**Hand-over after the visit to a paint and lubricant blender**

They move full steel drums by hand and have had back injuries. They want a hydraulic drum truck: a pedestrian-pushed lifter that takes one upright drum by its top rim, raises it and wheels it away. Our dealers see 1,500 a year.

- **Drum:** 210 litres, 572 mm across the body, hoops up to 11 mm proud, about 880 mm high. The underside of the top rim is 865 to 875 mm above the floor, and rim thickness varies by make. A full drum weighs up to 250 kg. A few dense products reach 400 kg, and the truck must refuse to lift those.
- **Handling:** one person takes and sets down the drum without touching it. No mains or charging points.
- **Lift:** the drum's whole base at least 200 mm clear of the floor, for low scales and trays up to 550 mm wide.
- **Effort:** at most 150 N a stroke and 45 strokes for the full lift.
- **Holding and lowering:** the drum stays up between strokes and over jolts. It comes down no faster than 0.2 m/s.
- **Site:** 900 mm doorways, 1,200 mm aisles, ramps of 5 degrees, loaded or empty. Concrete floors, damp, oil splashes. They stock ISO VG 46 mineral oil.
- **Mass:** 50 kg at most, as two people lift it into a van.
- **Cost:** 400 euros ex works, materials and labour.

The maker is a mid-sized builder of handling equipment with welding, CNC machining, press brakes, laser cutting, tube bending and a paint line. Outside firms supply forgings, castings, chains, gears, motors, batteries, plastic and rubber mouldings, springs, plating, heat treatment and hydraulic parts.

## Design

**What the drum does to the truck**

1. **Loads.** A full drum weighs 2,450 N. To refuse 400 kg, an overload valve opens at 47 bar. On a 30 mm ram that is 3,320 N; less about 145 N of carriage, it lifts 3,175 N, or about 320 kg. The load path must therefore stand 320 kg. The hanging drum's centre is about 495 mm ahead of the ram, which gives 1,210 N·m at 250 kg. I also allow for 700 N standing on the pedal.

2. **Legs round the drum.** A truck without legs carries the drum's centre at least 286 + 75 = 361 mm ahead of its axle. A counterweight 600 mm behind the axle would weigh 150 kg, which the mass limit rules out. Two legs beside the drum put the front axles 60 mm beyond the drum's centre, with one braked swivel castor behind.

3. **One bow for both legs.** A bent tube, 48.3 x 4 in S355, is let into the underside of the 160 x 60 x 5 base, so one closed seam replaces two butt joints. Each front wheel carries 1,130 N of the drum. Where the bow leaves the base, levers of 380 mm (bending) and 446 mm (twist) give 75 and 44 MPa, about 110 MPa combined. I estimate 200 MPa locally at the seam, hence S355.

**Raising it by foot**

4. **Ram inside the mast.** A short ram with a 2:1 chain would double the force and add chain and sheaves. A direct ram with 300 mm of travel pushes a yoke that hangs the carriage 1:1. The 90 x 60 x 3 mast is also the oil tank. The cost aim decides this: a bought pump, tank, hose and cylinder would need separate housings.

5. **Plunger.** A hand pump would take a hand off the handlebar, so a pedal drives it. A 16 mm plunger with 28 mm of stroke lifts 28.2 x 201/707 = 8.0 mm a stroke. At 37 bar, carriage included, it needs 744 N; the levers of 31 and 305 mm make that 76 N at the foot, and the return spring adds an estimated 40 N. A 20 mm plunger would need about 158 N; a 14 mm one would take 49 strokes for 300 mm.

6. **Pedal rod.** With 700 N at 179 mm from its socket, the 16 mm rod sees 125 N·m/402 mm³ = 312 MPa in bending, plus some twist. Mild steel would bend, so it is hardened 42CrMo4.

7. **Valves in one block.** Inlet, outlet and release are 8 mm balls on coned seats. The overload ball sits on the pump's side of the outlet ball, so the raised drum never hangs on it and a jolt cannot open it. A 1.5 mm throttle sets the lowering speed: 92 m/s x 1.77 mm² x 0.7 over 707 mm² gives about 0.16 m/s. A 2 mm hole would give 0.29.

**Holding a rim of unknown thickness**

8. **Clamp closed by weight.** A strap or screw clamp needs hands on the drum. Here the rim's underside presses the jaw's ledge down, the jaw tips about 15 degrees, and two links pull a hook behind the rim. No stop takes the load, so ledge and beak pinch whatever wall is there. At 250 kg the links carry 2,450 x 125/66 = 4.6 kN and the beak presses with 2.1 kN, against an outward pull of 1.4 kN. The hook's 12 mm pivot carries 6.0 kN, about 230 MPa, and 295 MPa at 320 kg. C45 yields at about 340 MPa, which is too near, so both pivots are tempered 42CrMo4 (900 MPa). A spring reopens the clamp.

9. **Brace.** The drum leans on a strip of 290 mm radius, set 13 mm behind the ledge. An 11 mm hoop therefore cannot hold the jaw off the wall.

10. **Rollers take the tilt.** One roller behind the mast and one low in front are 239 mm apart: 1,210/0.239 = 5.1 kN each, 6.5 kN at 320 kg. The ram is spared this bending. The mast sees 1,210 N·m/20,700 mm³ = 58 MPa.

**Making 1,500 a year**

- **Frame, mast, tubes:** sawn from stock, drilled, welded in jigs. Bends need generous radii and straight ends.
- **Plates, yoke, forks:** laser-cut, some bent. Holes stay clear of bends; pivot holes are reamed after welding.
- **Valve block:** milled from bar with straight cross-drillings closed by plugs. Seats are cut after welding, so heat cannot distort them.
- **Ram and plunger:** C45, turned, ground, hard-chromed, with lead-in chamfers.
- **Hook and pedal bracket:** investment-cast, because their thickness changes in several directions. Cost keeps investment castings to these two.
- **Finish:** powder coat on weldments, zinc or blackening on exposed small parts, against damp and oil.
- **Bought:** wheels and castor rated 200 kg each, needle bearings, NBR seals to suit mineral oil, balls, strainer, dowels, screws.

**Closing the tank last**

1. Weld and coat chassis, carriage, yoke and handlebar.
2. Weld riser, pressure tube and mast to the block; drill it, cut the seats, and flush it through the open mast.
3. Press in the strainer, weld on the mast head, leak-test and coat.
4. Fit release shaft, balls, springs and plugs.
5. Fit the ram, fill the cylinder, fit the gland; add pump and pedal; fill, bleed and set the overload valve.
6. Screw the unit to the base; fit release lever, castor and wheels.
7. Build clamp, front roller and brace into the carriage; set it round the mast and fit the rear roller.
8. Fit yoke, handlebar and grips; test with 250 kg.

**Check against the brief**

- **250 kg:** static strength met by calculation; the hook's pivot reaches 230 MPa and the bow's seam about 200 MPa. At 320 kg these rise to about 295 and 260 MPa, still below yield. Proof load to be tested. The seam's fatigue life must be worked out. The paired castors, the front brakes and any swivels for the aisle are not in the model below yet; seam, castors, brakes, mass, cost and the turn in the aisle hold up its release.
- **Refuses 400 kg:** met; stops at about 320 kg.
- **Drum fit:** met. The narrowest gap is 609 mm, between the axle bolt heads, against 594 mm over the hoops; the ledge goes down to 859 mm.
- **Hands off the drum, no power:** met; grip on different rims to be tested.
- **200 mm clear:** met. Travel of 300, less 6 for a high rim and 36 for the jaw's tipping, leaves 258 mm. The drum leans about 2 degrees, so its far edge clears about 235 mm.
- **Trays 550 mm wide:** met, within the 609 mm.
- **150 N, 45 strokes:** about 115 to 120 N, to be tested; 39 strokes from the lowest position, met.
- **Stays up:** outlet and release balls hold it; leakage to be tested, as must the clamp's grip when a jolt takes the weight off the jaw. If it slips, the clamp needs a catch.
- **0.2 m/s:** estimated 0.16, to be tested. The release is on or off, with no fine control.
- **Doorway and aisle:** met for driving through, at 802 mm wide. Turning on the spot in a 1,200 mm aisle is missed: the front wheels do not swivel, so the pedal sweeps a radius of about 0.9 m round the middle of their axle line. Can the buyer turn it at the aisle's ends? If not, small swivel castors with direction locks must replace the front wheels: beside the 594 mm hoops, a 900 mm doorway leaves each only 153 mm to swing in, brake included. From pedal to drum the loaded truck is 1.16 m long, which leaves at most 20 mm at each end, so the turn must be tried first.
- **5 degree ramp:** missed. The truck tips at an estimated 10 degrees loaded, but only 6 to 7 empty with the castor sideways, to be tested. Two lighter castors with brakes, set well apart, must replace the one, as a nudge would topple it; the beam that carries them, and how four wheels keep to an uneven floor, have to be worked out. Loaded, the braked castor bears under a fifth of the weight and would slide on oily concrete, so the front wheels need brakes too, worked from the handlebar.
- **Damp, oil splashes:** coatings to be tested. The supplier must confirm that the wheels' rubber stands oil; if not, polyurethane treads must replace it. **VG 46:** met with NBR seals.
- **50 kg:** missed. As drawn, the truck has 48.2 kg plus 1.4 kg of oil, 49.6 kg in all, but the second castor and the front brakes will probably take more than the 0.4 kg left; what they add has to be worked out. I keep the 4 mm bow wall and the base ribs for strength. Plain side plates of 6 mm S235 and a yoke 52 mm wide would bring 52.9 kg. Plates of 4 mm S355 with three 60 mm windows save 2.5 kg of that, and a 38 mm yoke 0.8 kg. At 320 kg the plates see about 75 MPa beside the top window, and the yoke up to about 200 MPa at its screw hole.
- **400 euros:** not costed; materials and labour, with the added castors and brakes, must be added up before release. The mast as tank, stock sections and only two investment castings serve it.

Other trade-offs: the welded tank keeps its strainer for life, and the overload valve's lock nut is hard to reach once the unit is on the base. The carriage has no side pads and the plunger no wiper; pads must be added if trials show wear on the mast, and a wiper if they show it on the plunger's seals.

design.py (build123d, millimetres) builds the pieces and their assembly, and ends with product, the parts list, where each made piece names the folder of its shop programs. Its other words: bodies: what moves as one, the first standing still; joins: how the copies of a body hold; joints: a tree, each at 0 in the pose drawn; stops: copies that meet at the end of a range; loops: pins that close a linkage; followers: pushed along until they touch; rolls: how it runs on the floor; springs: their two ends; order: each copy with the way it comes from, and how far; show: about six seconds of the product at work; along: threaded on before the wire is fixed; pushed: stays until it is moved on; carries: the load of its use; yearly: how many are made in a year; spec: the ratings, loads, sizes and flows of such a product. Part 1 of 2:

FILE: design.py
from math import atan2, cos, degrees, hypot, radians, sin, sqrt, tan

from build123d import *

# The mast stands on the z axis; the drum is at +x.

SHEET, THIN, PLATE, THICK = 3, 4, 6, 8  # plate stock
DOWEL_D, DOWEL_TIGHT, DOWEL_FREE = 10, 9.98, 10.1  # hardened ISO 8734 pin, and the reamed holes that grip it and run on it
UP, DOWN, FRONT, REAR, FAR, NEAR = (0, 0, 1), (0, 0, -1), (1, 0, 0), (-1, 0, 0), (0, 1, 0), (0, -1, 0)
SIDES = (-1, 1)
ON_BASE, HANGING = (Align.CENTER, Align.CENTER, Align.MIN), (Align.CENTER, Align.CENTER, Align.MAX)

# Chassis
BASE_REAR, BASE_FRONT, BASE_W, BASE_H, BASE_R = -205, 95, 160, 60, 6
BASE_WALL = 5
BASE_BOTTOM = 160
BASE_TOP = BASE_BOTTOM + BASE_H
ACCESS_D = 22  # lets the block's screws in from below
RIB_X = -74, 61  # cross ribs take the pull of the block's screws and the push of its front edge to the side walls
AXLE_X, HALF_TRACK, WHEEL_D, WHEEL_W = 555, 347, 150, 44
FORK_GAP, FORK_H, FORK_REACH, FORK_BEND, AXLE_D = 56, 50, 90, 8, 10
LEG_D, LEG_WALL, LEG_X, LEG_SLOPE = 48.3, 4, 25, 10  # both legs are one bow that slopes down to the axles
LEG_Z = WHEEL_D / 2 + (AXLE_X - LEG_X) * tan(radians(LEG_SLOPE))
LEG_REACH = (AXLE_X - LEG_X) / cos(radians(LEG_SLOPE)) - FORK_REACH
# Two notches and a curved window fit the bow, so that one closed seam runs all round it
NOTCH_X, NOTCH_Z, NOTCH_R, WINDOW_R, WINDOW_W = 33.6, 166.1, 25.6, 352, 49.2
CASTOR_X, CASTOR_TRAIL, CASTOR_D, CASTOR_PLATE = -157, 38, 125, 5
CASTOR_HOLES = [(x * 67 / 2, y * 92 / 2) for x in SIDES for y in SIDES]  # standard top plate 95 x 114 with holes 67 x 92
BRAKE_AT = (-83, 0, 125)

# Valve block: its origin lies on the valves' level, under the mast
BLOCK_REAR, BLOCK_FRONT, BLOCK_W, BLOCK_H, VALVE_LEVEL = -125, 50, 85, 30, 13
VALVE_Z, BLOCK_TOP = BASE_TOP + VALVE_LEVEL, BASE_TOP + BLOCK_H
MOUNT_REAR, MOUNT_FRONT, MOUNT_Y, MOUNT_TAP, MOUNT_DRILL = -97, -51, 32, 16, 20  # M10
MOUNTS = [(x, s * MOUNT_Y) for x in (MOUNT_REAR, MOUNT_FRONT) for s in SIDES]
PORT_D, FINE, PORT_TAP, PLUG_THREAD = 12, 1.5, 15.5, 14.5  # ports M12 x 1.5
SPOT, PORT_SPOT_D, SLEEVE_SPOT_D, PLUG_LAND = 1, 20, 30.4, 1.2  # spot faces for the copper washers; a land centres each on its plug
VALVE_BORE, VALVE_DEPTH, GALLERY_D, BALL_D, BALL_LIFT = 10.5, 50, 6.4, 8, 2
CHECK_SEAT, RELIEF_SEAT = (60, 57.5), (120, 35.7)  # coned seats, cut after welding and coined with a ball: angle, depth of the apex
INLET_X, RELEASE_Y = -35, -18  # the inlet's plug also drains the tank
FEED_X, BLANK_L, BLANK_TAP, BLANK_DEPTH, THROTTLE_D = 11, 10, 12.5, 15, 1.5  # the throttle limits the lowering speed
# The relief valve opens from the pump's gallery, before the outlet ball, so the raised drum never hangs on it
RELIEF_X, RELIEF_BORE, RELIEF_DEPTH, RELIEF_HOLE, RELIEF_LIFT = -15, 9.5, 34, 3.5, 2.3
SEAL_T, PLUG_STEM, ADJUSTER_IN, ADJUSTER_SEAL, RELIEF_TAP, RELIEF_DRILL = 1.5, 32, 14.5, 2.2, 8, 10.5
OIL_D, OIL_HOLES = 4.5, [(FEED_X, 0), (RELIEF_X, 23)]  # to the ram, and from the relief valve to the tank
SUCTION, SUCTION_D, STRAINER_D, STRAINER_IN = (INLET_X, RELEASE_Y), 6, 8, 6
POINT = tan(radians(31))  # height of a 118 degree drill point for each mm of radius

# Mast and ram
MAST_L, MAST_W, MAST_R, MAST_TOP = 90, 60, 6, 1045
# The mast is the tank. Its head is MIG-welded on all round, carries the handlebar and centres the pressure tube
MAST_WALL, HEAD_H, HEAD_SPIGOT, HEAD_PLAY = 3, 15, 5, 0.3
HEAD_BEVEL = 2  # takes the seam, which is dressed flush for the handle plate and the carriage
HEAD_Z = MAST_TOP - HEAD_H
TUBE_D, TUBE_BORE, TUBE_TOP, TUBE_THREAD = 48, 40, MAST_TOP - 8, 20
BLEED_D, BLEED_AT = 2, 22.5  # with the gland five turns out, air and oil leave here for the tank
RISER_D, RISER_WALL, TUBE_LAP, LAP_BORE, RISER_IN = 40, 2, 20, 40.2, 3  # the riser feeds the pressure tube, and the ram bottoms on it
GLAND_THREAD, GLAND_CORE, GLAND_L, GLAND_FLANGE, GLAND_SEAT = 45, 43.4, 50, 7, 46.8  # M45 x 1.5
SEAT_L, LEAD_L, LEAD_ANGLE, MOUTH_R, BLEND_R = 6, 2.4, 20, 0.3, 1  # the head seal's seat, and its rounded lead-in to ISO 3601-2
SPANNER_AT, SPANNER_HOLES = 22.5, 6  # in the gland's flange: it is tightened to 50 Nm, and can be turned between the yoke's legs
RAM_SEALS, WIPER_AT, NOSE_SEAL, HEAD_SEAL = (-10, -19), 3.5, -41, -(LEAD_L + SEAT_L) / 2  # levels in the gland
FILLER_AT, DIPSTICK_L = (34, 17), 540  # M10 x 1; 1.6 litres wet the last 40 of the stick
RAM_D, TRAVEL = 30, 300
SINK = 10  # the carriage can go this much lower, to get under the rim of a short drum
RAM_PLAY, RAM_TAP, NECK_D, NECK_L, COLLAR_T, COLLAR_HOLES = 0.1, 21, 16, 5, 12, 17

# Pump and pedal
PUMP_X, PLUNGER_D, SLEEVE_D, SLEEVE_H = -100, 16, 30, 43
SLEEVE_THREAD, SLEEVE_IN, SLEEVE_SEAL_T, SLEEVE_FLATS, FLATS_H = 24, 10, 2, 27, 9  # M24 x 1.5
PUMP_SEALS, PLUNGER_PLAY, CHAMBER_DEPTH, CHAMBER_TAP = (29, 37), 0.08, 24, 13.5
SPRING_D, SPRING_WIRE, SPRING_L, CAP_H, SPIGOT_D = 45, 4, 81, 9, 36.4
PIVOT_X, PIVOT_Z, PIVOT_D, PIVOT_L, COTTER_Y = -70, 355, 16, 88, 39.5
ROLLER_AT, PUMP_ROLLER_D, PEDAL_SWING = (-27, 18), 22, 52  # from the pivot
BRACKET_GAP, BRACKET_W, BRACKET_TOP, BOSS_W = 50, 62, 92, 74
STOP_TOP, STOP_LOW = (4, BRACKET_TOP), (12, 47)  # the bracket's front wall, which rests on the lugs
ROD_D, ROD_AT, ROD_SLOPE, ROD_L, ROD_BEND, ROD_SEAT = 16, (-78, 59), 29, 229, 28, 50
TREAD_FROM, TREAD_L, TREAD_D, TREAD_RIBS = 28, 86, 34, 8
NOSE_W, NOSE_UP, NOSE_LOW, ROD_BOLT, ROD_SCREW = 30, 16.5, 36, 18, 12  # the last two: the screws' places along the rod
CORED_D = 14  # the pivot hole as cast

# Release
SHAFT_X, SHAFT_D, SHAFT_FLATS, CAM_FLAT, CAM_W, RELEASE_SWING = -67, 14, 11, 3.3, 8, 30
SHAFT_END, SHAFT_SEAL, SHAFT_KEEP, SHAFT_PLAY, PIN_D, PIN_L = -11, -27, -36.5, 0.05, 5, 59.5  # the pin rests 0.7 short of its ball
CAM_D, BORE_STEP, KEEPER_TAP = 12, -31, 12  # the shaft is thinner at cam and seal, so the seal passes clear of the keeper's hole
LEVER_Y, LEVER_T, PAD_H, PAD_W, PAD_SLOPE, PAD_REAR, PAD_FRONT = -55, THIN, 39, 27, 11, -52, 31
FOLD_REAR, FOLD_FRONT = -18, 19
SLOT_END, SLOT_LOW, SLOT_HIGH = 2, 13, 21  # the slot in the lever's upright part
COIL_R, COIL_WIRE, COIL_PITCH, COIL_TURNS, LOW_LEG = 9.5, 2.2, 2.3, 3, 7  # the last: the slope of the leg on the base
TANG_BEND, TANG_L = 4.4, 4.4  # the other leg is bent outward and hooked into the lever's slot

# Carriage
SIDE_GAP, CARRIAGE_FRONT, CARRIAGE_BOTTOM, CARRIAGE_TOP = 64, 93, 288, 793
SIDE_Y = SIDE_GAP / 2 + THIN
SIDE_WINDOWS = [(30, z, 60) for z in (430, 565, 700)]  # they save 0.5 kg
ROLLER_D, ROLLER_BORE, ROLLER_PIN_D, ROLLER_HOLE, PIN_TAP = 30, 19, 16, 16.1, 21
BEARING_D, BEARING_W, BEARING_SEAT = 22, 16, 21.98  # needle bearing HK1616 in an N6 seat
ROLLERS = [(-(MAST_L + ROLLER_D) / 2, 547), ((MAST_L + ROLLER_D) / 2, 308)]
YOKE_W, YOKE_Z, YOKE_TOP, YOKE_BEND, SOCKET_D, SOCKET_H = 38, 770, 1140, 10, 38, 26
YOKE_Y, YOKE_NUT_D = SIDE_Y + PLATE, 18  # flanged weld nuts give the yoke's screws one diameter of thread
RAM_TOP = YOKE_TOP - THICK
RAM_BOTTOM = MAST_TOP - GLAND_L - TRAVEL  # at full lift the collar meets the gland's nose
RISER_TOP = RAM_BOTTOM - COLLAR_T - SINK
TUBE_L = TUBE_TOP - RISER_TOP + TUBE_LAP
BRACE_X, BRACE_Z, BRACE_R, BRACE_H, BRACE_ARC = 200, 348, 290, 70, 56  # R290 fits a 572 mm drum; 13 behind the ledge, it leaves room for a rolling hoop
STEM_D, STEM_L, STEM_THREAD, STEM_BOSS, STEM_BOSS_D = 20, 110, 55, 25, 32

# Clamp: the drum's weight tips the jaw, which pulls the hook down through two links. Nothing stops them but the rim between
HOUSING_REAR, HOUSING_FRONT, HOUSING_TOP, HOUSING_GAP, ROOF_SLOPE = 48, 163, 996, 42, 10
DECK_TOP = CARRIAGE_TOP + PLATE
CLAMP_X, HOOK_Z, JAW_Z = 95, 895, 828
CLAMP_PIVOT_D, CLAMP_PLAY, PIVOT_TAP, BOSS_D, BOSS_L = 12, 0.12, 12, 20, 10  # the pivots bear in the cheeks and their bosses
JAW_SWING, JAW_PIN, HOOK_PIN = 16.5, (48, 46), (-8, 30)  # each link pin from its own pivot
LINK_W, LINK_T, LINK_BOW, LINK_PIN_L = 20, THICK, 7, 40  # the links curve round the pivot's bosses
ARM_T, LINK_EYE_W = 10, 23  # the hook's eye keeps the links out by the cheeks, which keep them on their pins
JAW_T, LEDGE_X, LEDGE_Z, BEAK_W, BEAK_FROM, BEAK = 20, 217, 869, 42, 119, (136, 46.5)
TAIL_X, TAIL_Z, ANCHOR_Z, EYE_R, EYE_HOLE, HANG = 66, 875, 753, 5.5, 4, 0.9  # the eyes of the opening spring

# Handlebar
BAR_D, BAR_WALL, BAR_Z, BAR_CORNER, BAR_ARM, BAR_BEND, BAR_SWEEP, BAR_DROOP = 25, 2, 1038, 115, 285, 50, 53, 23
BAR_PLATE_W, BAR_PLATE_H, BAR_TOP, BAR_LUG_T, BAR_SCREW_Y, BAR_SCREW_Z = 72, 48, 1074, 10, 21, 1063
GRIP_L, GRIP_D, GRIP_FLANGE, GRIP_FLUTES, RUBBER_END = 108, 32, 50, 12, 4


def turn_by(x, y, angle):
    a = radians(angle)
    return x * cos(a) - y * sin(a), x * sin(a) + y * cos(a)


def ball_depth(angle, apex):
    """From a port's face to the centre of the ball on its seat."""
    return apex - BALL_D / 2 / sin(radians(angle / 2))


def spring_end(ball, inside_d):
    """From a port's face to where a coil spring sits on the ball."""
    return ball - sqrt(BALL_D**2 - inside_d**2) / 2


CHECK_BALL, RELIEF_BALL = ball_depth(*CHECK_SEAT), ball_depth(*RELIEF_SEAT)
# outside diameter, wire, fitted length
PUMP_SPRING = SPRING_D, SPRING_WIRE, SPRING_L
VALVE_SPRING = 7, 0.5, spring_end(CHECK_BALL, 6) - PLUG_STEM
RELIEF_SPRING = 8.4, 1.3, spring_end(RELIEF_BALL, 5.8) - ADJUSTER_IN
CLAMP_SPRING = 15, 1.6, TAIL_Z - ANCHOR_Z - 2 * HANG
STROKE = ROLLER_AT[1] - turn_by(*ROLLER_AT, PEDAL_SWING)[1]
PLUNGER_TOP = PIVOT_Z + ROLLER_AT[1] - PUMP_ROLLER_D / 2
PLUNGER_L = PLUNGER_TOP - STROKE - (BLOCK_TOP - CHAMBER_DEPTH)
CLIP_Z = BLOCK_TOP + SPRING_L + CAP_H
LEDGE = LEDGE_X - CLAMP_X, LEDGE_Z - JAW_Z
JAW_DROP = LEDGE[1] - turn_by(*LEDGE, -JAW_SWING)[1]
LINK_X, LINK_Z = HOOK_PIN[0] - JAW_PIN[0], HOOK_Z + HOOK_PIN[1] - JAW_Z - JAW_PIN[1]
LINK_L, LINK_UP = hypot(LINK_X, LINK_Z), degrees(atan2(LINK_Z, LINK_X))
HOOK_HOLES = [(0, 0, CLAMP_PIVOT_D), (*HOOK_PIN, DOWEL_FREE), (TAIL_X - CLAMP_X, TAIL_Z - HOOK_Z, EYE_HOLE)]
ROOF_REAR = HOUSING_TOP + (HOUSING_FRONT - HOUSING_REAR) * tan(radians(ROOF_SLOPE))
ROOF_L = (HOUSING_FRONT - HOUSING_REAR) / cos(radians(ROOF_SLOPE))
ROOF_LIP = HOUSING_TOP - SHEET * cos(radians(ROOF_SLOPE))  # the open hook rests against it


def outline(*corners, mode=Mode.ADD):
    """The face of a polygon; a corner (x, y, r) is rounded."""
    with BuildSketch() as shape:
        Polygon(*[c[:2] for c in corners], align=None)
        for x, y, r in (c for c in corners if len(c) == 3):
            fillet(shape.vertices().sort_by_distance((x, y, 0))[0], r)
    face = shape.face()
    return face if face.normal_at().Z > 0 else -face


def turned(*profile):
    """The solid of a (radius, z) profile about the z axis."""
    with BuildPart() as part:
        with BuildSketch(Plane.XZ):
            add(outline(*profile))
        revolve(axis=Axis.Z)
    return part.part


def aim(at, way):
    """A place whose z axis points that way."""
    return Plane(at, z_dir=way).location


def upright(x, y, z):
    """A place for a plate that is drawn in side view."""
    return Location((x, y, z), (90, 0, 0))


def drill(at, way, *steps, point=True):
    """The solid to subtract for a stepped hole of (diameter, depth) steps; the last ends in the drill's point."""
    profile, top = [(0, 0)], 0
    for d, depth in steps:
        profile += [(d / 2, top), (d / 2, depth)]
        top = depth
    return aim(at, way) * turned(*profile, (0, depth + point * d / 2 * POINT))


def grooves(r, root, width, *levels):
    """Profile points of seal grooves in a face of radius r, in rising order."""
    return [p for z in sorted(levels) for p in ((r, z - width / 2), (root, z - width / 2), (root, z + width / 2), (r, z + width / 2))]


def make_ring(outside, bore, length):
    with BuildPart() as part:
        with BuildSketch():
            Circle(outside / 2)
            Circle(bore / 2, mode=Mode.SUBTRACT)
        extrude(amount=length)
    return part.part


def make_spring(outside, wire, length):  # the room that the coils take
    return make_ring(outside, outside - 2 * wire, length)


def make_flat(thickness, corners, holes=()):
    """A plate about its middle plane, with holes (x, y, diameter)."""
    with BuildPart() as part:
        with BuildSketch():
            add(outline(*corners))
            for x, y, d in holes:
                with Locations((x, y)):
                    Circle(d / 2, mode=Mode.SUBTRACT)
        extrude(amount=thickness / 2, both=True)
    return part.part


def box_corners(w, h, r=0):
    return [(x * w / 2, y * h / 2, r)[:3 if r else 2] for x, y in ((-1, -1), (1, -1), (1, 1), (-1, 1))]


def make_bent(path, d, wall=0):
    with BuildPart() as part:
        with BuildSketch(Plane(path @ 0, z_dir=path % 0)):
            Circle(d / 2)
            if wall:
                Circle(d / 2 - wall, mode=Mode.SUBTRACT)
        sweep(path=path)
    return part.part


def make_u(gap, t, bend, width, reach, hole_d):
    """A U of strip with round ends. The holes lie on the y axis, the back's outside at x = -reach."""
    with BuildPart() as part:
        with BuildSketch():
            for half, back, r, mode in ((gap / 2 + t, -reach, bend + t, Mode.ADD), (gap / 2, t - reach, bend, Mode.SUBTRACT)):
                add(outline((back, -half, r), (width, -half), (width, half), (back, half, r)), mode=mode)
        extrude(amount=width / 2, both=True)
        with BuildSketch(Plane.XZ):
            with Locations((-reach, 0)):
                SlotCenterToCenter(2 * reach, width)
            Circle(hole_d / 2, mode=Mode.SUBTRACT)
        extrude(amount=gap, both=True, mode=Mode.INTERSECT)
    return part.part


# ---- Chassis

def make_base():
    with BuildPart() as part:
        with BuildSketch(Plane.YZ.offset(BASE_REAR + SHEET)):
            RectangleRounded(BASE_W, BASE_H, BASE_R, align=(Align.CENTER, Align.MIN))
            offset(amount=-BASE_WALL, mode=Mode.SUBTRACT)
        extrude(amount=BASE_FRONT - BASE_REAR - 2 * SHEET)
        for x, y in MOUNTS:
            add(drill((x, y, BASE_H), DOWN, (11, 10)), mode=Mode.SUBTRACT)
            add(drill((x, y, 0), UP, (ACCESS_D, 10)), mode=Mode.SUBTRACT)
        for x, y in CASTOR_HOLES:
            add(drill((CASTOR_X + x, y, 0), UP, (9, 10)), mode=Mode.SUBTRACT)
        with BuildSketch(*[Plane.XZ.offset(s * BASE_W / 2) for s in SIDES]):  # notches for the bow
            with Locations((NOTCH_X, NOTCH_Z - BASE_BOTTOM - NOTCH_R)):
                SlotCenterToCenter(2 * NOTCH_R, 2 * NOTCH_R, rotation=90)
        extrude(amount=BASE_R, both=True, mode=Mode.SUBTRACT)
        with BuildSketch():  # and its window
            with Locations((LEG_X + WINDOW_R, 0)):
                Circle(WINDOW_R + WINDOW_W / 2)
                Circle(WINDOW_R - WINDOW_W / 2, mode=Mode.SUBTRACT)
        extrude(amount=BASE_R, mode=Mode.SUBTRACT)
    return part.part


def make_base_rib():
    return make_flat(THIN, box_corners(BASE_W - 2 * BASE_WALL - 0.4, BASE_H - 2 * BASE_WALL - 0.4, BASE_R))


def make_base_cap():
    return make_flat(SHEET, box_corners(BASE_W, BASE_H, BASE_R))


def make_leg_bow():
    with BuildLine() as path:
        ThreePointArc((HALF_TRACK, -HALF_TRACK), (0, 0), (HALF_TRACK, HALF_TRACK))
        for s in SIDES:
            Line((HALF_TRACK, s * HALF_TRACK), (LEG_REACH, s * HALF_TRACK))
    return make_bent(path.wire(), LEG_D, LEG_WALL)


def make_wheel_fork():
    return make_u(FORK_GAP, PLATE, FORK_BEND, FORK_H, FORK_REACH, AXLE_D + 0.5)


# ---- Hydraulic unit

def ball_seat(at, way, angle, apex):
    height = BALL_D / 2 / tan(radians(angle / 2))
    return aim(at, way) * Pos(Z=apex - height) * Cone(BALL_D / 2, 0, height, align=ON_BASE)


def check_valve(at, way, end):
    """A tapped port, its seat, and the gallery beyond it."""
    return [drill(at, way, (PORT_D, PORT_TAP), (VALVE_BORE, VALVE_DEPTH)), drill(at, way, (GALLERY_D, end)), ball_seat(at, way, *CHECK_SEAT)]

def make_valve_block():
    top, side = BLOCK_H - VALVE_LEVEL, BLOCK_W / 2
    release, relief, shaft = (BLOCK_FRONT, RELEASE_Y, 0), (RELIEF_X, side, 0), (SHAFT_X, -side, 0)
    holes = [
        drill((PUMP_X, 0, top), DOWN, (SLEEVE_SPOT_D, SPOT), (SLEEVE_THREAD, CHAMBER_TAP), (SLEEVE_THREAD - FINE, CHAMBER_DEPTH), point=False),
        drill((0, 0, top), DOWN, (LAP_BORE, RISER_IN), point=False),  # centres the riser
        *check_valve((BLOCK_FRONT, 0, 0), REAR, BLOCK_FRONT - PUMP_X),  # outlet, and gallery to the pump
        drill((INLET_X, side, 0), NEAR, (PORT_SPOT_D, SPOT), point=False),
        *check_valve((INLET_X, side - SPOT, 0), NEAR, side - SPOT - RELEASE_Y),  # inlet
        *check_valve(release, REAR, BLOCK_FRONT - INLET_X + 5),
        drill(relief, NEAR, (PORT_D, RELIEF_TAP), (VALVE_BORE, RELIEF_DRILL)),  # stepped, so that the seal clears the thread
        drill(relief, NEAR, (RELIEF_BORE, RELIEF_DEPTH), (RELIEF_HOLE, side)),
        ball_seat(relief, NEAR, *RELIEF_SEAT),
        drill(release, REAR, (PIN_D + 0.2, BLOCK_FRONT - SHAFT_X)),  # guide of the release pin
        drill((FEED_X, -side, 0), FAR, (PORT_D, BLANK_TAP), (VALVE_BORE, BLANK_DEPTH), point=False),
        drill((FEED_X, -side, 0), FAR, (OIL_D, side + RELEASE_Y), (THROTTLE_D, side)),
        drill(shaft, FAR, (SHAFT_D, side + BORE_STEP), (CAM_D, side + SHAFT_END + 1)),
        aim((SHAFT_X, BORE_STEP, 0), FAR) * Cone(SHAFT_D / 2, CAM_D / 2, sqrt(3), align=ON_BASE),  # leads the shaft's seal in at 30 degrees
        drill((SHAFT_X, SHAFT_KEEP, top), DOWN, (6, KEEPER_TAP), (5, top)),
        drill((*SUCTION, top), DOWN, (STRAINER_D, STRAINER_IN), (SUCTION_D, top)),
        *[drill((x, y, top), DOWN, (OIL_D, top)) for x, y in OIL_HOLES],
        *[drill((MOUNT_REAR, s * MOUNT_Y, -VALVE_LEVEL), UP, (10, BLOCK_H)) for s in SIDES],
        *[drill((MOUNT_FRONT, s * MOUNT_Y, -VALVE_LEVEL), UP, (10, MOUNT_TAP), (8.5, MOUNT_DRILL)) for s in SIDES]]
    with BuildPart() as part:
        with Locations((BLOCK_REAR, -side, -VALVE_LEVEL)):
            Box(BLOCK_FRONT - BLOCK_REAR, BLOCK_W, BLOCK_H, align=Align.MIN)
        for hole in holes:
            add(hole, mode=Mode.SUBTRACT)
    return part.part


def make_mast():
    with BuildPart() as part:
        with BuildSketch():
            RectangleRounded(MAST_L, MAST_W, MAST_R)
            offset(amount=-MAST_WALL, mode=Mode.SUBTRACT)
        extrude(amount=HEAD_Z - BLOCK_TOP)
    return part.part

def make_pressure_tube():  # its foot is bored for the riser; below the thread a taper leads the gland's seal in
    r, bore, thread, core, end = TUBE_D / 2, TUBE_BORE / 2, GLAND_THREAD / 2, GLAND_CORE / 2, TUBE_L - TUBE_THREAD
    with BuildPart() as part:
        add(turned((bore, TUBE_LAP), (LAP_BORE / 2, TUBE_LAP), (LAP_BORE / 2, 0), (r, 0), (r, TUBE_L), (thread, TUBE_L), (thread, end), (core, end),
                   (core, end - 4), (bore, end - 9)))
        add(drill((r, 0, TUBE_L - BLEED_AT), REAR, (BLEED_D, r - bore)), mode=Mode.SUBTRACT)
    return part.part


def make_riser():
    return make_ring(RISER_D, RISER_D - 2 * RISER_WALL, RISER_TOP - BLOCK_TOP + RISER_IN)


def make_mast_head():
    inset, seat = MAST_WALL + HEAD_PLAY / 2, GLAND_SEAT / 2
    mouth = seat + LEAD_L * tan(radians(LEAD_ANGLE))
    with BuildPart() as part:
        with BuildSketch():
            RectangleRounded(MAST_L, MAST_W, MAST_R)
        extrude(amount=-HEAD_H)
        chamfer(part.edges().group_by(Axis.Z)[0], HEAD_BEVEL)
        with BuildSketch(Plane.XY.offset(-HEAD_H)):  # the spigot backs the seam and keeps spatter out of the tank
            RectangleRounded(MAST_L - 2 * inset, MAST_W - 2 * inset, MAST_R)
        extrude(amount=-HEAD_SPIGOT)
        add(turned((0, 0), (mouth, 0), (seat, -LEAD_L, BLEND_R), (seat, -SEAT_L), (0, -SEAT_L)), mode=Mode.SUBTRACT)
        fillet(part.faces().sort_by(Axis.Z)[-1].inner_wires().edges(), MOUTH_R)
        add(drill((0, 0, -SEAT_L), DOWN, (TUBE_D + HEAD_PLAY, HEAD_H + HEAD_SPIGOT)), mode=Mode.SUBTRACT)
        add(drill((*FILLER_AT, 0), DOWN, (10, 11), (9, HEAD_H + HEAD_SPIGOT)), mode=Mode.SUBTRACT)
    return part.part


def make_gland():
    r, nose, thread, land = RAM_D / 2, TUBE_BORE / 2 - 0.1, GLAND_THREAD / 2, GLAND_SEAT / 2 - 0.2  # the land keeps the head seal below the lead-in
    bore = [(r, -GLAND_L), *grooves(r, r + 2.9, 4.8, *RAM_SEALS), *grooves(r, r + 3, 3, WIPER_AT), (r, GLAND_FLANGE)]
    outside = [(nose - 1, -GLAND_L), (nose, 3 - GLAND_L), *grooves(nose, nose - 2, 3.6, NOSE_SEAL), (nose, -25), (thread - 1, -25), (thread, -24),
               (thread, -SEAT_L), (thread - 1.2, -SEAT_L), (thread - 1.2, -LEAD_L), (land, -LEAD_L), (land, 0), (27, 0), (27, GLAND_FLANGE - 1), (26, GLAND_FLANGE)]
    with BuildPart() as part:
        add(turned(*outside, *bore[::-1]))
        with PolarLocations(SPANNER_AT, SPANNER_HOLES):  # for a pin spanner
            add(drill((0, 0, GLAND_FLANGE), DOWN, (4, 4)), mode=Mode.SUBTRACT)
    return part.part


def make_ram():
    r, length = (RAM_D - RAM_PLAY) / 2, RAM_TOP - RAM_BOTTOM
    with BuildPart() as part:
        add(turned((0, -NECK_L), (NECK_D / 2, -NECK_L), (NECK_D / 2, 0), (r - 0.5, 0), (r, 0.5), (r, length - 4), (r - 1.5, length), (0, length)))
        for z, way in ((-NECK_L, UP), (length, DOWN)):
            add(drill((0, 0, z), way, (8, RAM_TAP), (6.8, RAM_TAP + 4)), mode=Mode.SUBTRACT)
    return part.part


def make_ram_collar():
    r = TUBE_BORE / 2 - 0.25
    with BuildPart() as part:
        add(turned((4.5, 0), (r - 0.5, 0), (r, 0.5), (r, COLLAR_T - 0.5), (r - 0.5, COLLAR_T), (4.5, COLLAR_T)))
        add(drill((0, 0, COLLAR_T), DOWN, (NECK_D + 0.2, NECK_L + 0.5), point=False), mode=Mode.SUBTRACT)  # centres it on the ram's neck
        with PolarLocations(COLLAR_HOLES, 2):  # oil passes here
            Hole(1.5)
    return part.part


def make_pump_sleeve():
    r, thread, bore = SLEEVE_D / 2, SLEEVE_THREAD / 2, PLUNGER_D / 2
    low = -SLEEVE_IN - SLEEVE_SEAL_T
    with BuildPart() as part:
        add(turned((thread - 1, low), (thread, low + 1), (thread, -3), (thread - 1.1, -3), (thread - 1.1, 0), (r, 0), (r, SLEEVE_H - 1), (r - 1, SLEEVE_H),
                   (bore, SLEEVE_H), *grooves(bore, bore + 2.15, 3.6, *PUMP_SEALS)[::-1], (bore, low)))
        with Locations(*[(0, s * (SLEEVE_FLATS / 2 + 5), SLEEVE_H) for s in SIDES]):  # spanner flats
            Box(SLEEVE_D, 10, FLATS_H, align=HANGING, mode=Mode.SUBTRACT)
    return part.part


def make_plunger():
    r = (PLUNGER_D - PLUNGER_PLAY) / 2
    return turned((0, -PLUNGER_L), (r - 1, -PLUNGER_L), (r, 3 - PLUNGER_L), *grooves(r, 6, 1.35, CLIP_Z + 0.675 - PLUNGER_TOP), (r, -1), (r - 1, 0), (0, 0))


def make_spring_cap():
    bore, spigot, r = PLUNGER_D / 2 + 0.1, SPIGOT_D / 2, SPRING_D / 2 + 1
    return turned((bore, -3), (spigot, -3), (spigot, 0), (r, 0), (r, CAP_H, CAP_H - 1), (bore, CAP_H))


def stop_face(z):
    (x0, z0), (x1, z1) = STOP_LOW, STOP_TOP
    return x0 + (x1 - x0) * (z - z0) / (z1 - z0), z


def make_pedal_lug():
    mast = -MAST_L / 2 - PIVOT_X
    return make_flat(PLATE, [(mast, -20), (mast, 55), stop_face(55), stop_face(44), (-15, 7, 15), (-15, -15, 14)], [(0, 0, PIVOT_D)])


def rod_frame():
    """At the rod's inner end, from the pivot: z along the rod, y to the far side."""
    along = turn_by(-1, 0, -ROD_SLOPE)
    return Plane((ROD_AT[0], 0, ROD_AT[1]), x_dir=(along[1], 0, -along[0]), z_dir=(along[0], 0, along[1]))


def bracket_room():
    """The room between the bracket's cheeks. It leaves the front wall as thick as they are"""
    rear, roof, wall = -49, BRACKET_TOP - 9, (BRACKET_W - BRACKET_GAP) / 2
    front = [(stop_face(roof)[0] - wall, roof, 3), (STOP_LOW[0] - wall, STOP_LOW[1])]
    with BuildPart() as room:
        with BuildSketch(Plane.XZ):
            add(outline((rear, roof, 3), *front, (30, STOP_LOW[1]), (30, -60), (-60, -60), (-60, NOSE_LOW), (rear, NOSE_LOW)))
        extrude(amount=BRACKET_GAP / 2, both=True)
        fillet(room.edges().filter_by(Plane.XZ), 1)
    return room.part


def make_bracket_casting():
    top, rod = BRACKET_TOP, rod_frame()
    corners = (NOSE_UP, -8), (NOSE_UP, 20), (11, 32), (1, 37), (-3, ROD_SEAT), (-12, ROD_SEAT), (-14, 20), (-14, -22)
    nose = [rod.from_local_coords((up, 0, along)) for up, along in corners]
    with BuildPart() as part:
        with BuildSketch(Plane.XZ):
            add(outline((-66, top), STOP_TOP, stop_face(44), (21, -19, 18), (-18, -19, 14), (-50, 25, 20)))
        extrude(amount=BRACKET_W / 2, both=True)
        fillet(part.edges().filter_by(Plane.XZ), 1.5)
        with BuildSketch(Plane.XZ):  # bosses
            Circle(14)
        extrude(amount=BOSS_W / 2, both=True)
        with BuildSketch(Plane.XZ):  # nose for the rod
            add(outline((-50, NOSE_LOW), (-50, nose[0].Z), *[(p.X, p.Z) for p in nose]))
        extrude(amount=NOSE_W / 2, both=True)
        add(bracket_room(), mode=Mode.SUBTRACT)
        add(drill((0, -BOSS_W / 2, 0), FAR, (CORED_D, BOSS_W)), mode=Mode.SUBTRACT)
        with BuildPart(mode=Mode.SUBTRACT) as tray:  # the top has a rim, a large hole and three small ones
            with BuildSketch(Plane.XY.offset(top)):
                with Locations((-31, 0)):
                    RectangleRounded(62, BRACKET_W - 8, 3)
            extrude(amount=3, both=True)
            fillet(tray.edges().filter_by(Plane.XY), 0.8)
        for x, y, d in ((-28, 0, 27), (-54, 0, 8), (-9, -18, 8), (-9, 18, 8)):
            add(drill((x, y, top), DOWN, (d, 10), point=False), mode=Mode.SUBTRACT)
        with BuildPart(mode=Mode.SUBTRACT) as pockets:  # a sunk panel and a rectangular pocket in each cheek
            with BuildSketch(*[Plane.XZ.offset(s * BRACKET_W / 2) for s in SIDES]):
                add(outline((-59, 83, 1), (-25, 79, 1), (-46, 45, 1)))
                with Locations((-4, 73)):
                    RectangleRounded(11, 14, 2)
            extrude(amount=2.5, both=True)
            fillet(pockets.edges().filter_by(Plane.XZ), 0.8)
    return part.part


def make_pedal_bracket():
    rod = rod_frame()
    with BuildPart() as part:
        add(make_bracket_casting())
        for x, z, d in ((0, 0, PIVOT_D), (*ROLLER_AT, DOWEL_TIGHT)):
            add(drill((x, -BOSS_W / 2, z), FAR, (d, BOSS_W)), mode=Mode.SUBTRACT)
        add(rod.location * drill((0, 0, ROD_SEAT + 10), DOWN, (ROD_D + 0.1, ROD_SEAT + 10)), mode=Mode.SUBTRACT)
        add(rod.location * drill((0, -NOSE_W / 2, ROD_BOLT), FAR, (6.6, NOSE_W / 2), (6, NOSE_W)), mode=Mode.SUBTRACT)
        add(rod.location * drill((NOSE_UP, 0, ROD_SCREW), REAR, (8, NOSE_UP - 4)), mode=Mode.SUBTRACT)
    return part.part


def make_pedal_pin():
    r, half = PIVOT_D / 2 - 0.04, PIVOT_L / 2
    with BuildPart() as part:
        add(turned((0, -half), (r - 0.5, -half), (r, 0.5 - half), (r, half - 0.5), (r - 0.5, half), (0, half)))
        with Locations(*[(0, 0, s * COTTER_Y) for s in SIDES]):
            Cylinder(2, 2 * PIVOT_D, rotation=(0, 90, 0), mode=Mode.SUBTRACT)
    return part.part


def make_pump_roller():
    return make_ring(PUMP_ROLLER_D, DOWEL_FREE, BRACKET_GAP - 1)


def make_pedal_rod():
    with BuildLine() as path:
        FilletPolyline((0, 0, 0), (0, 0, ROD_L), (0, RUBBER_END - TREAD_FROM - TREAD_L, ROD_L), radius=ROD_BEND)
    with BuildPart() as part:
        add(make_bent(path.wire(), ROD_D))
        add(drill((0, -ROD_D, ROD_BOLT), FAR, (6.2, 2 * ROD_D)), mode=Mode.SUBTRACT)
    return part.part


def make_tread():
    r, pitch = TREAD_D / 2, (TREAD_L - 8) / TREAD_RIBS
    ribs = grooves(r, r - 2.5, 3.5, *[pitch * k for k in range(1, TREAD_RIBS)])
    bore, end = ROD_D / 2 - 0.6, TREAD_L - RUBBER_END
    return turned((bore, 0), (r, 0, 2), *ribs, (r, TREAD_L, 2), (1.5, TREAD_L), (1.5, end), (bore, end))


def make_valve_plug():
    r, stem, tip = PORT_D / 2, -SEAL_T - PLUG_STEM, -SEAL_T - (CHECK_BALL - BALL_D / 2 - BALL_LIFT)
    with BuildPart() as part:
        add(turned((0, 5), (8, 5), (8.5, 4.5), (8.5, 0), (r, 0), *grooves(r, r - 1.1, 2.5, -PLUG_LAND - 1.25)[::-1], (r, 1 - PLUG_THREAD),
                   (r - 1, -PLUG_THREAD), (4.25, -PLUG_THREAD), (4.25, stem), (2.5, stem), (2.5, tip), (0, tip)))
        add(hex_socket(5, 6, 5), mode=Mode.SUBTRACT)
    return part.part


def make_relief_screw():
    r, pilot, tip = PORT_D / 2, RELIEF_BORE / 2 - 0.1, ADJUSTER_IN - (RELIEF_BALL - BALL_D / 2 - RELIEF_LIFT)
    with BuildPart() as part:
        add(turned((0, tip), (2.5, tip), (2.5, 0), (pilot, 0), *grooves(pilot, 3.3, 2.4, ADJUSTER_SEAL), (pilot, 8), (r - 0.3, 8), (r, 8.3), (r, 23), (r - 1, 24), (0, 24)))
        add(hex_socket(24, 5, 5), mode=Mode.SUBTRACT)
    return part.part


def hex_socket(top, af, depth):
    """A broached socket, with its pilot hole below."""
    with BuildPart() as part:
        with BuildSketch(Plane.XY.offset(top)):
            RegularPolygon(af / 2, 6, major_radius=False)
        extrude(amount=-depth)
        add(drill((0, 0, top), DOWN, (af - 0.1, depth + 1.5)))
    return part.part


def make_release_shaft():  # z is the product's -y
    r, cam, step, end = (SHAFT_D - SHAFT_PLAY) / 2, (CAM_D - SHAFT_PLAY) / 2, 1 - BORE_STEP, LEVER_T - 0.2 - LEVER_Y
    with BuildPart() as part:
        add(turned((0, -SHAFT_END), (cam - 0.5, -SHAFT_END), (cam, 0.5 - SHAFT_END), *grooves(cam, 4.55, 2.4, -SHAFT_SEAL), (cam, step), (r, step),
                   *grooves(r, 4.5, 4.2, -SHAFT_KEEP), (r, end), (0, end)))
        with Locations((CAM_FLAT + 5, 0, -RELEASE_Y)):  # the cam
            Box(10, SHAFT_D, CAM_W, mode=Mode.SUBTRACT)
        with Locations(*[(s * (SHAFT_FLATS / 2 + 5), 0, -LEVER_Y) for s in SIDES]):  # flats that key the lever
            Box(10, SHAFT_D, LEVER_T, align=ON_BASE, mode=Mode.SUBTRACT)
        add(drill((0, 0, end), DOWN, (6, 10), (5, 13)), mode=Mode.SUBTRACT)
    return part.part


def make_release_pin():
    return make_dowel(PIN_D, PIN_L)


def lever_web():
    """The lever's upright part, with x along the pad. At rest its toe stands on the base; trodden down, the pad lands on the block."""
    fold = PAD_H - 2 * LEVER_T
    toe = [turn_by(x, y, PAD_SLOPE) for x, y in ((4, -10), (18, -VALVE_LEVEL), (31, -VALVE_LEVEL), (31, -7), (23, -3))]
    with BuildSketch() as web:
        add(outline((-11, -12, 9), *toe[:2], (*toe[2], 2), (*toe[3], 2), (*toe[4], 4), (FOLD_FRONT, fold), (FOLD_REAR, fold),
                    (FOLD_REAR, SLOT_HIGH, 2), (SLOT_END, SLOT_HIGH, 3), (SLOT_END, SLOT_LOW, 3), (-12, 9, 7)))
        with BuildSketch(mode=Mode.SUBTRACT):
            Circle(SHAFT_D / 2 + 0.1)
            Rectangle(SHAFT_FLATS + 0.2, 2 * SHAFT_D, rotation=PAD_SLOPE, mode=Mode.INTERSECT)
    return web.sketch


def lever_pad():
    """The pad's flat part; y runs from the end of the bend to its free edge."""
    w = PAD_W - 2 * LEVER_T
    return outline((FOLD_FRONT, 0), (FOLD_FRONT, 2, 1), (PAD_FRONT, 2, 3), (PAD_FRONT, w, 3), (PAD_REAR, w, 5), (PAD_REAR, 2, 5), (FOLD_REAR, 2, 1), (FOLD_REAR, 0))


def make_release_lever():
    t = LEVER_T
    with BuildPart() as part:
        extrude(lever_web(), amount=t, dir=UP)
        with BuildSketch(Plane.YZ.offset(FOLD_REAR)):  # the bend
            with Locations((PAD_H - 2 * t, -t)):
                Circle(2 * t)
                Circle(t, mode=Mode.SUBTRACT)
                Rectangle(2 * t, 2 * t, align=Align.MIN, mode=Mode.INTERSECT)
        extrude(amount=FOLD_FRONT - FOLD_REAR)
        with BuildSketch(Plane((0, PAD_H - t, -t), x_dir=FRONT, z_dir=FAR)):
            add(lever_pad())
        extrude(amount=t)
    return part.part


def coil_legs():
    """Lengths at which the legs meet the base and the end of the lever's slot, and the angle that the coil wraps."""
    r, low = COIL_WIRE / 2, radians(LOW_LEG)
    x, y = turn_by(SLOT_END - r, (SLOT_LOW + SLOT_HIGH) / 2, -PAD_SLOPE)
    high = sqrt(x**2 + y**2 - COIL_R**2)
    return (VALVE_LEVEL - (COIL_R + r) * cos(low)) / sin(low), high, 360 * COIL_TURNS + round(degrees(atan2(y, x) + atan2(COIL_R, high))) - LOW_LEG


def make_lever_spring():
    low, high, wrap = coil_legs()
    rise = COIL_PITCH * wrap / 360
    with BuildLine() as foot:
        Line((0, 0), (-low, 0))
    with BuildLine() as tang:
        FilletPolyline((0, 0, rise), (high, 0, rise), (high, 0, rise + TANG_BEND + TANG_L), radius=TANG_BEND)
    with BuildPart() as part:
        add(Pos(Z=-COIL_WIRE / 2) * make_ring(2 * COIL_R + COIL_WIRE, 2 * COIL_R - COIL_WIRE, rise + COIL_WIRE))
        for heading, leg in ((LOW_LEG, foot), (LOW_LEG + wrap, tang)):
            add(Rot(Z=heading) * Pos(Y=-COIL_R) * make_bent(leg.wire(), COIL_WIRE - 0.02))
    return part.part

# ---- Carriage

def make_side_plate():  # drawn at its heights above the floor
    corners = [(CARRIAGE_FRONT, CARRIAGE_BOTTOM, 3), (CARRIAGE_FRONT, CARRIAGE_TOP), (-50, CARRIAGE_TOP, 25), (-16, 668, 180), (-40, 591, 40),
               (-79, 568, 24), (-79, 526, 24), (-40, 503, 22), (-40, 428, 130), (-2, 346, 190), (52, CARRIAGE_BOTTOM, 40)]
    return make_flat(THIN, corners, [(0, YOKE_Z, YOKE_NUT_D + 0.4), *[(x, z, ROLLER_HOLE) for x, z in ROLLERS], *SIDE_WINDOWS])


def make_front_plate():
    low, half = CARRIAGE_BOTTOM + 6 - BRACE_Z, SIDE_GAP / 2
    return make_flat(THIN, [(-half, low), (half, low), (half, CARRIAGE_TOP - BRACE_Z), (-half, CARRIAGE_TOP - BRACE_Z)], [(0, 0, STEM_D + 2)])


def make_deck():
    wide, narrow = SIDE_Y + 3, HOUSING_GAP / 2  # it overhangs the side plates, for a full seam below
    half = [(HOUSING_REAR, wide), (CARRIAGE_FRONT, wide), (CARRIAGE_FRONT, narrow), (HOUSING_FRONT, narrow)]
    return make_flat(PLATE, [*half, *[(x, -y, *r) for x, y, *r in half[::-1]]], [(TAIL_X, 0, 20)])


def make_gusset():
    return make_flat(PLATE, [(0, 0), (0, -175), (4, -175), (52, 0)])


def make_cheek():
    corners = [(HOUSING_REAR, DECK_TOP), (CARRIAGE_FRONT, DECK_TOP), (CARRIAGE_FRONT, CARRIAGE_TOP), (HOUSING_FRONT, CARRIAGE_TOP, 2),
               (HOUSING_FRONT, HOUSING_TOP, 2), (HOUSING_REAR, ROOF_REAR, 2 * SHEET)]
    return make_flat(SHEET, corners, [(CLAMP_X, z, CLAMP_PIVOT_D) for z in (HOOK_Z, JAW_Z)])


def make_pivot_boss():
    return make_ring(BOSS_D, CLAMP_PIVOT_D, BOSS_L)


def make_roof():  # from the foot of the back wall
    height = ROOF_REAR - DECK_TOP
    tip, lip = [(x, y + height) for x, y in (turn_by(ROOF_L, 0, -ROOF_SLOPE), turn_by(ROOF_L, -SHEET, -ROOF_SLOPE))]
    inside = height - SHEET * tan(radians(45 + ROOF_SLOPE / 2))
    return make_flat(HOUSING_GAP, [(0, 0), (SHEET, 0), (SHEET, inside, SHEET), lip, tip, (0, height, 2 * SHEET)])


def make_spring_lug():
    reach = CARRIAGE_FRONT - THIN - TAIL_X
    return make_flat(THIN, [(-EYE_R, EYE_R, 5), (-EYE_R, -14, 6), (reach, -22), (reach, -3), (EYE_R, -3, 2), (EYE_R, EYE_R, 5)], [(0, 0, EYE_HOLE)])

def make_yoke():
    with BuildPart() as part:
        add(make_u(2 * YOKE_Y, THICK, YOKE_BEND, YOKE_W, YOKE_TOP - YOKE_Z, 10.5))
        with Locations(aim((YOKE_Z - YOKE_TOP, 0, 0), REAR)):
            CounterSinkHole(4.5, 9, THICK + 1, 90)
    return part.part


def make_yoke_nut():
    r = YOKE_NUT_D / 2
    return turned((5, -THIN), (r, -THIN), (r, 0), (15, 0), (15, PLATE), (5, PLATE))


def make_ram_socket():
    return make_ring(SOCKET_D, RAM_D + 1, SOCKET_H)


def make_guide_roller():
    r, seat, end = ROLLER_D / 2, BEARING_SEAT / 2, SIDE_GAP / 2 - 0.5
    half = [(r, end - 0.5), (r - 0.5, end), (seat, end), (seat, end - BEARING_W), (ROLLER_BORE / 2, end - BEARING_W)]
    return turned(*half, *[(x, -z) for x, z in half[::-1]])


def make_axle(d, length, thread, tap_drill, tapped):
    """A pin that is tapped at both ends."""
    with BuildPart() as part:
        Cylinder(d / 2, length)
        chamfer(part.edges().filter_by(GeomType.CIRCLE), 0.5)
        for s in SIDES:
            add(drill((0, 0, s * length / 2), (0, 0, -s), (thread, tapped), (tap_drill, tapped + thread / 2)), mode=Mode.SUBTRACT)
    return part.part


def make_roller_pin():
    return make_axle(ROLLER_PIN_D, 2 * SIDE_Y, 10, 8.5, PIN_TAP)


def make_brace():
    with BuildPart() as part:
        with BuildSketch(Plane.XZ):
            with Locations((BRACE_R + THIN / 2, 0)):
                Rectangle(THIN, BRACE_H)
        revolve(axis=Axis.Z, revolution_arc=BRACE_ARC)
        fillet(part.edges().filter_by(GeomType.LINE).sort_by(SortBy.LENGTH)[:4], 4)
    return part.part


def make_brace_stem():
    r = STEM_D / 2
    return turned((0, 0), (r - 1.6, 0), (r, 1.6), (r, STEM_L), (0, STEM_L))


def make_brace_boss():
    return make_ring(STEM_BOSS_D, STEM_D, STEM_BOSS)


# ---- Clamp

def make_hook_casting():  # from its pivot
    top, tail, eye = ROOF_LIP - HOOK_Z - 0.05, TAIL_X - CLAMP_X, TAIL_Z - HOOK_Z
    side = outline((tail - 7, eye + 4, 2), (12, eye + 4, 18), (71, 74, 20), (129, 72, 14), (*BEAK, 1.2), (140.5, 51.5, 1.5), (136, top, 32),
                   (50, top, 20), (8, 46, 30), (-24, 46, 15), (-24, 6, 10), (tail - 7, -4, 4))
    with BuildPart() as part:
        extrude(side, amount=BEAK_W / 2, both=True)
        with BuildSketch(Plane.YZ.offset(BEAK_FROM)):  # the beak spreads toward its tip
            add(outline((42, -BEAK_W / 2), (80, -BEAK_W / 2, 18), (top + 1, -ARM_T / 2), (top + 1, ARM_T / 2), (80, BEAK_W / 2, 18), (42, BEAK_W / 2)))
        extrude(amount=40, mode=Mode.INTERSECT)
        extrude(side, amount=ARM_T / 2, both=True)
        with BuildSketch():  # eye for the spring
            with Locations((tail, eye + 3)):
                SlotCenterToCenter(6, 2 * EYE_R, rotation=90)
        extrude(amount=THIN / 2, both=True)
        with BuildSketch():  # the hub is as wide as the jaw
            SlotCenterPoint((HOOK_PIN[0] / 2, HOOK_PIN[1] / 2), (0, 0), 24)
        extrude(amount=JAW_T / 2, both=True)
        fillet([e for e in part.edges(Select.LAST) if abs(abs(e.center().Z) - ARM_T / 2) < 0.01 and e.center().X < BEAK_FROM / 2], 1.5)
        with Locations(HOOK_PIN):
            Cylinder(LINK_W / 2, LINK_EYE_W)
    return part.part


def make_hook():
    with BuildPart() as part:
        add(make_hook_casting())
        for x, y, d in HOOK_HOLES:
            with Locations((x, y)):
                Hole(d / 2)
    return part.part


def make_jaw():  # from its pivot
    tip, ledge, (x, z) = *LEDGE, JAW_PIN
    nose = [(62, 14, 20), (tip - 6, 14, 3), (tip, ledge - 9, 5), (tip, ledge, 0.8), (tip - 15, ledge - 4, 10)]  # the ledge is raked, so it is level on the rim
    eye = [(x + 14, ledge - 4, 5), (x + 12, z + 12, 11), (x - 6, z + 12, 12)]
    return make_flat(JAW_T, [(-15, -15, 14), (22, -15, 30), *nose, *eye, (-15, 6, 14)], [(0, 0, CLAMP_PIVOT_D), (x, z, DOWEL_FREE)])


def make_link():
    with BuildPart() as part:
        with BuildSketch():
            with BuildLine():
                middle = ThreePointArc((0, 0), (LINK_L / 2, -LINK_BOW), (LINK_L, 0))
            SlotArc(middle, LINK_W)
            with Locations((0, 0), (LINK_L, 0)):
                Circle(DOWEL_FREE / 2, mode=Mode.SUBTRACT)
        extrude(amount=LINK_T / 2, both=True)
    return part.part


def make_clamp_pivot():
    return make_axle(CLAMP_PIVOT_D - CLAMP_PLAY, HOUSING_GAP + 2 * SHEET, 6, 5, PIVOT_TAP)


# ---- Handlebar

def bar_end(side):
    x, y = turn_by(0, BAR_ARM, BAR_SWEEP)
    return x, side * (BAR_CORNER + y), 0


def make_handlebar():
    with BuildLine() as path:
        FilletPolyline(bar_end(-1), (0, -BAR_CORNER, 0), (0, BAR_CORNER, 0), bar_end(1), radius=BAR_BEND)
    return make_bent(path.wire(), BAR_D, BAR_WALL)


def make_handle_lug():
    height = BAR_TOP - MAST_TOP
    return make_flat(BAR_LUG_T, box_corners(MAST_W, height), [(s * BAR_SCREW_Y, BAR_SCREW_Z - BAR_TOP + height / 2, 8) for s in SIDES])


def make_handle_plate():
    return make_flat(THICK, box_corners(BAR_PLATE_W, BAR_PLATE_H, 3), [(s * BAR_SCREW_Y, BAR_SCREW_Z - BAR_TOP + BAR_PLATE_H / 2, 9) for s in SIDES])


def make_grip():
    r, bore, end = GRIP_D / 2, BAR_D / 2 - 0.9, GRIP_L - RUBBER_END
    rings = range(14, GRIP_L - 14, 8)
    with BuildPart() as part:
        add(turned((bore, 0), (GRIP_FLANGE / 2, 0, 1), (GRIP_FLANGE / 2, 4, 1), (r, 4, 2), *grooves(r, r - 0.8, 1.6, *rings), (r, GRIP_L - 12),
                   (r + 1, GRIP_L, 1.5), (1.5, GRIP_L), (1.5, end), (bore, end)))
        with BuildSketch(Plane.XY.offset(rings[0])):  # flutes cut the ribs into pads
            with PolarLocations(r + 0.4, GRIP_FLUTES, 180 / GRIP_FLUTES):
                Circle(1)
        extrude(amount=rings[-1] - rings[0], mode=Mode.SUBTRACT)
    return part.part


# ---- Bought parts

def make_screw(d, length, head_d, head_h, key=0):
    """Socket screw if it has a key size, else a hexagon bolt of head_d across flats."""
    with BuildPart() as part:
        with BuildSketch():
            Circle(head_d / 2) if key else RegularPolygon(head_d / 2, 6, major_radius=False)
        extrude(amount=head_h)
        if key:
            chamfer(part.edges().sort_by(Axis.Z)[-1], d / 11)
            with BuildSketch(Plane.XY.offset(head_h)):
                RegularPolygon(key / 2, 6, major_radius=False)
            extrude(amount=-0.55 * head_h, mode=Mode.SUBTRACT)
        Cylinder(d / 2, length, align=HANGING)
    return part.part


def make_sunk_screw(*profile, key):
    with BuildPart() as part:
        add(turned(*profile))
        with BuildSketch(Plane.XY.offset(profile[0][1])):
            RegularPolygon(key / 2, 6, major_radius=False)
        extrude(amount=-0.6 * key, mode=Mode.SUBTRACT)
    return part.part


def make_flange_screw():
    return make_screw(6, 10, 10, 6.6) + make_dowel(14.2, 1.5)


def make_keeper():
    return make_screw(6, 9, 8, 5) + Cylinder(2, 12, align=HANGING)


def make_filler_plug():
    return make_screw(10, 8, 13, 5) + Cylinder(1.5, DIPSTICK_L, align=HANGING)


def make_strainer():
    r = STRAINER_D / 2 + 0.02
    with BuildPart() as part:
        add(turned((3, -STRAINER_IN), (r, -STRAINER_IN), (r, 0), (5, 0), (5, 40), (0, 40), (0, 38), (3, 38)))
        with Locations((0, 0, 23)):
            Box(12, 3, 26, mode=Mode.SUBTRACT)
            Box(3, 12, 26, mode=Mode.SUBTRACT)
    return part.part


def make_nut(d, af, height, collar=0):
    with BuildPart() as part:
        with BuildSketch():
            RegularPolygon(af / 2, 6, major_radius=False)
        extrude(amount=height)
        if collar:
            Cylinder(af / 2 - 0.5, height + collar, align=ON_BASE)
        Hole(d / 2)
    return part.part


def make_o_ring(bore, cord):
    return Torus((bore + cord) / 2, cord / 2)


def make_dowel(d, length):
    return Cylinder(d / 2, length, align=ON_BASE)


def make_e_clip():
    with BuildPart() as part:
        add(make_ring(23, 12, 1.3))
        with Locations((10, 0)):
            Box(20, 10, 4, mode=Mode.SUBTRACT)
    return part.part


def make_wheel(d):
    r, w, hub = d / 2, WHEEL_W / 2, FORK_GAP / 2 - 1
    half = [(8.1, hub), (20, hub, 2), (21, 5, 3), (r - 17, 5, 3), (r - 15, w, 1.5), (r - 1, w, 5)]
    with BuildPart() as part:
        add(turned(*half, (r, 0), *[(x, -z, *c) for x, z, *c in half[::-1]]))
        with PolarLocations(r / 2 + 2, 6):  # ribs
            Box(r - 32, 4, WHEEL_W - 14)
    return part.part


def make_castor_plate():
    with BuildPart() as part:
        with BuildSketch():
            RectangleRounded(95, 114, 8)
            with Locations(*CASTOR_HOLES):
                Circle(4.5, mode=Mode.SUBTRACT)
        extrude(amount=-CASTOR_PLATE)
        Cylinder(34, 13, align=HANGING)  # ball race
        Cylinder(8, 21, align=HANGING)  # king pin
        with Locations((0, 0, -21)):
            Cylinder(14, 4, align=HANGING)
    return part.part
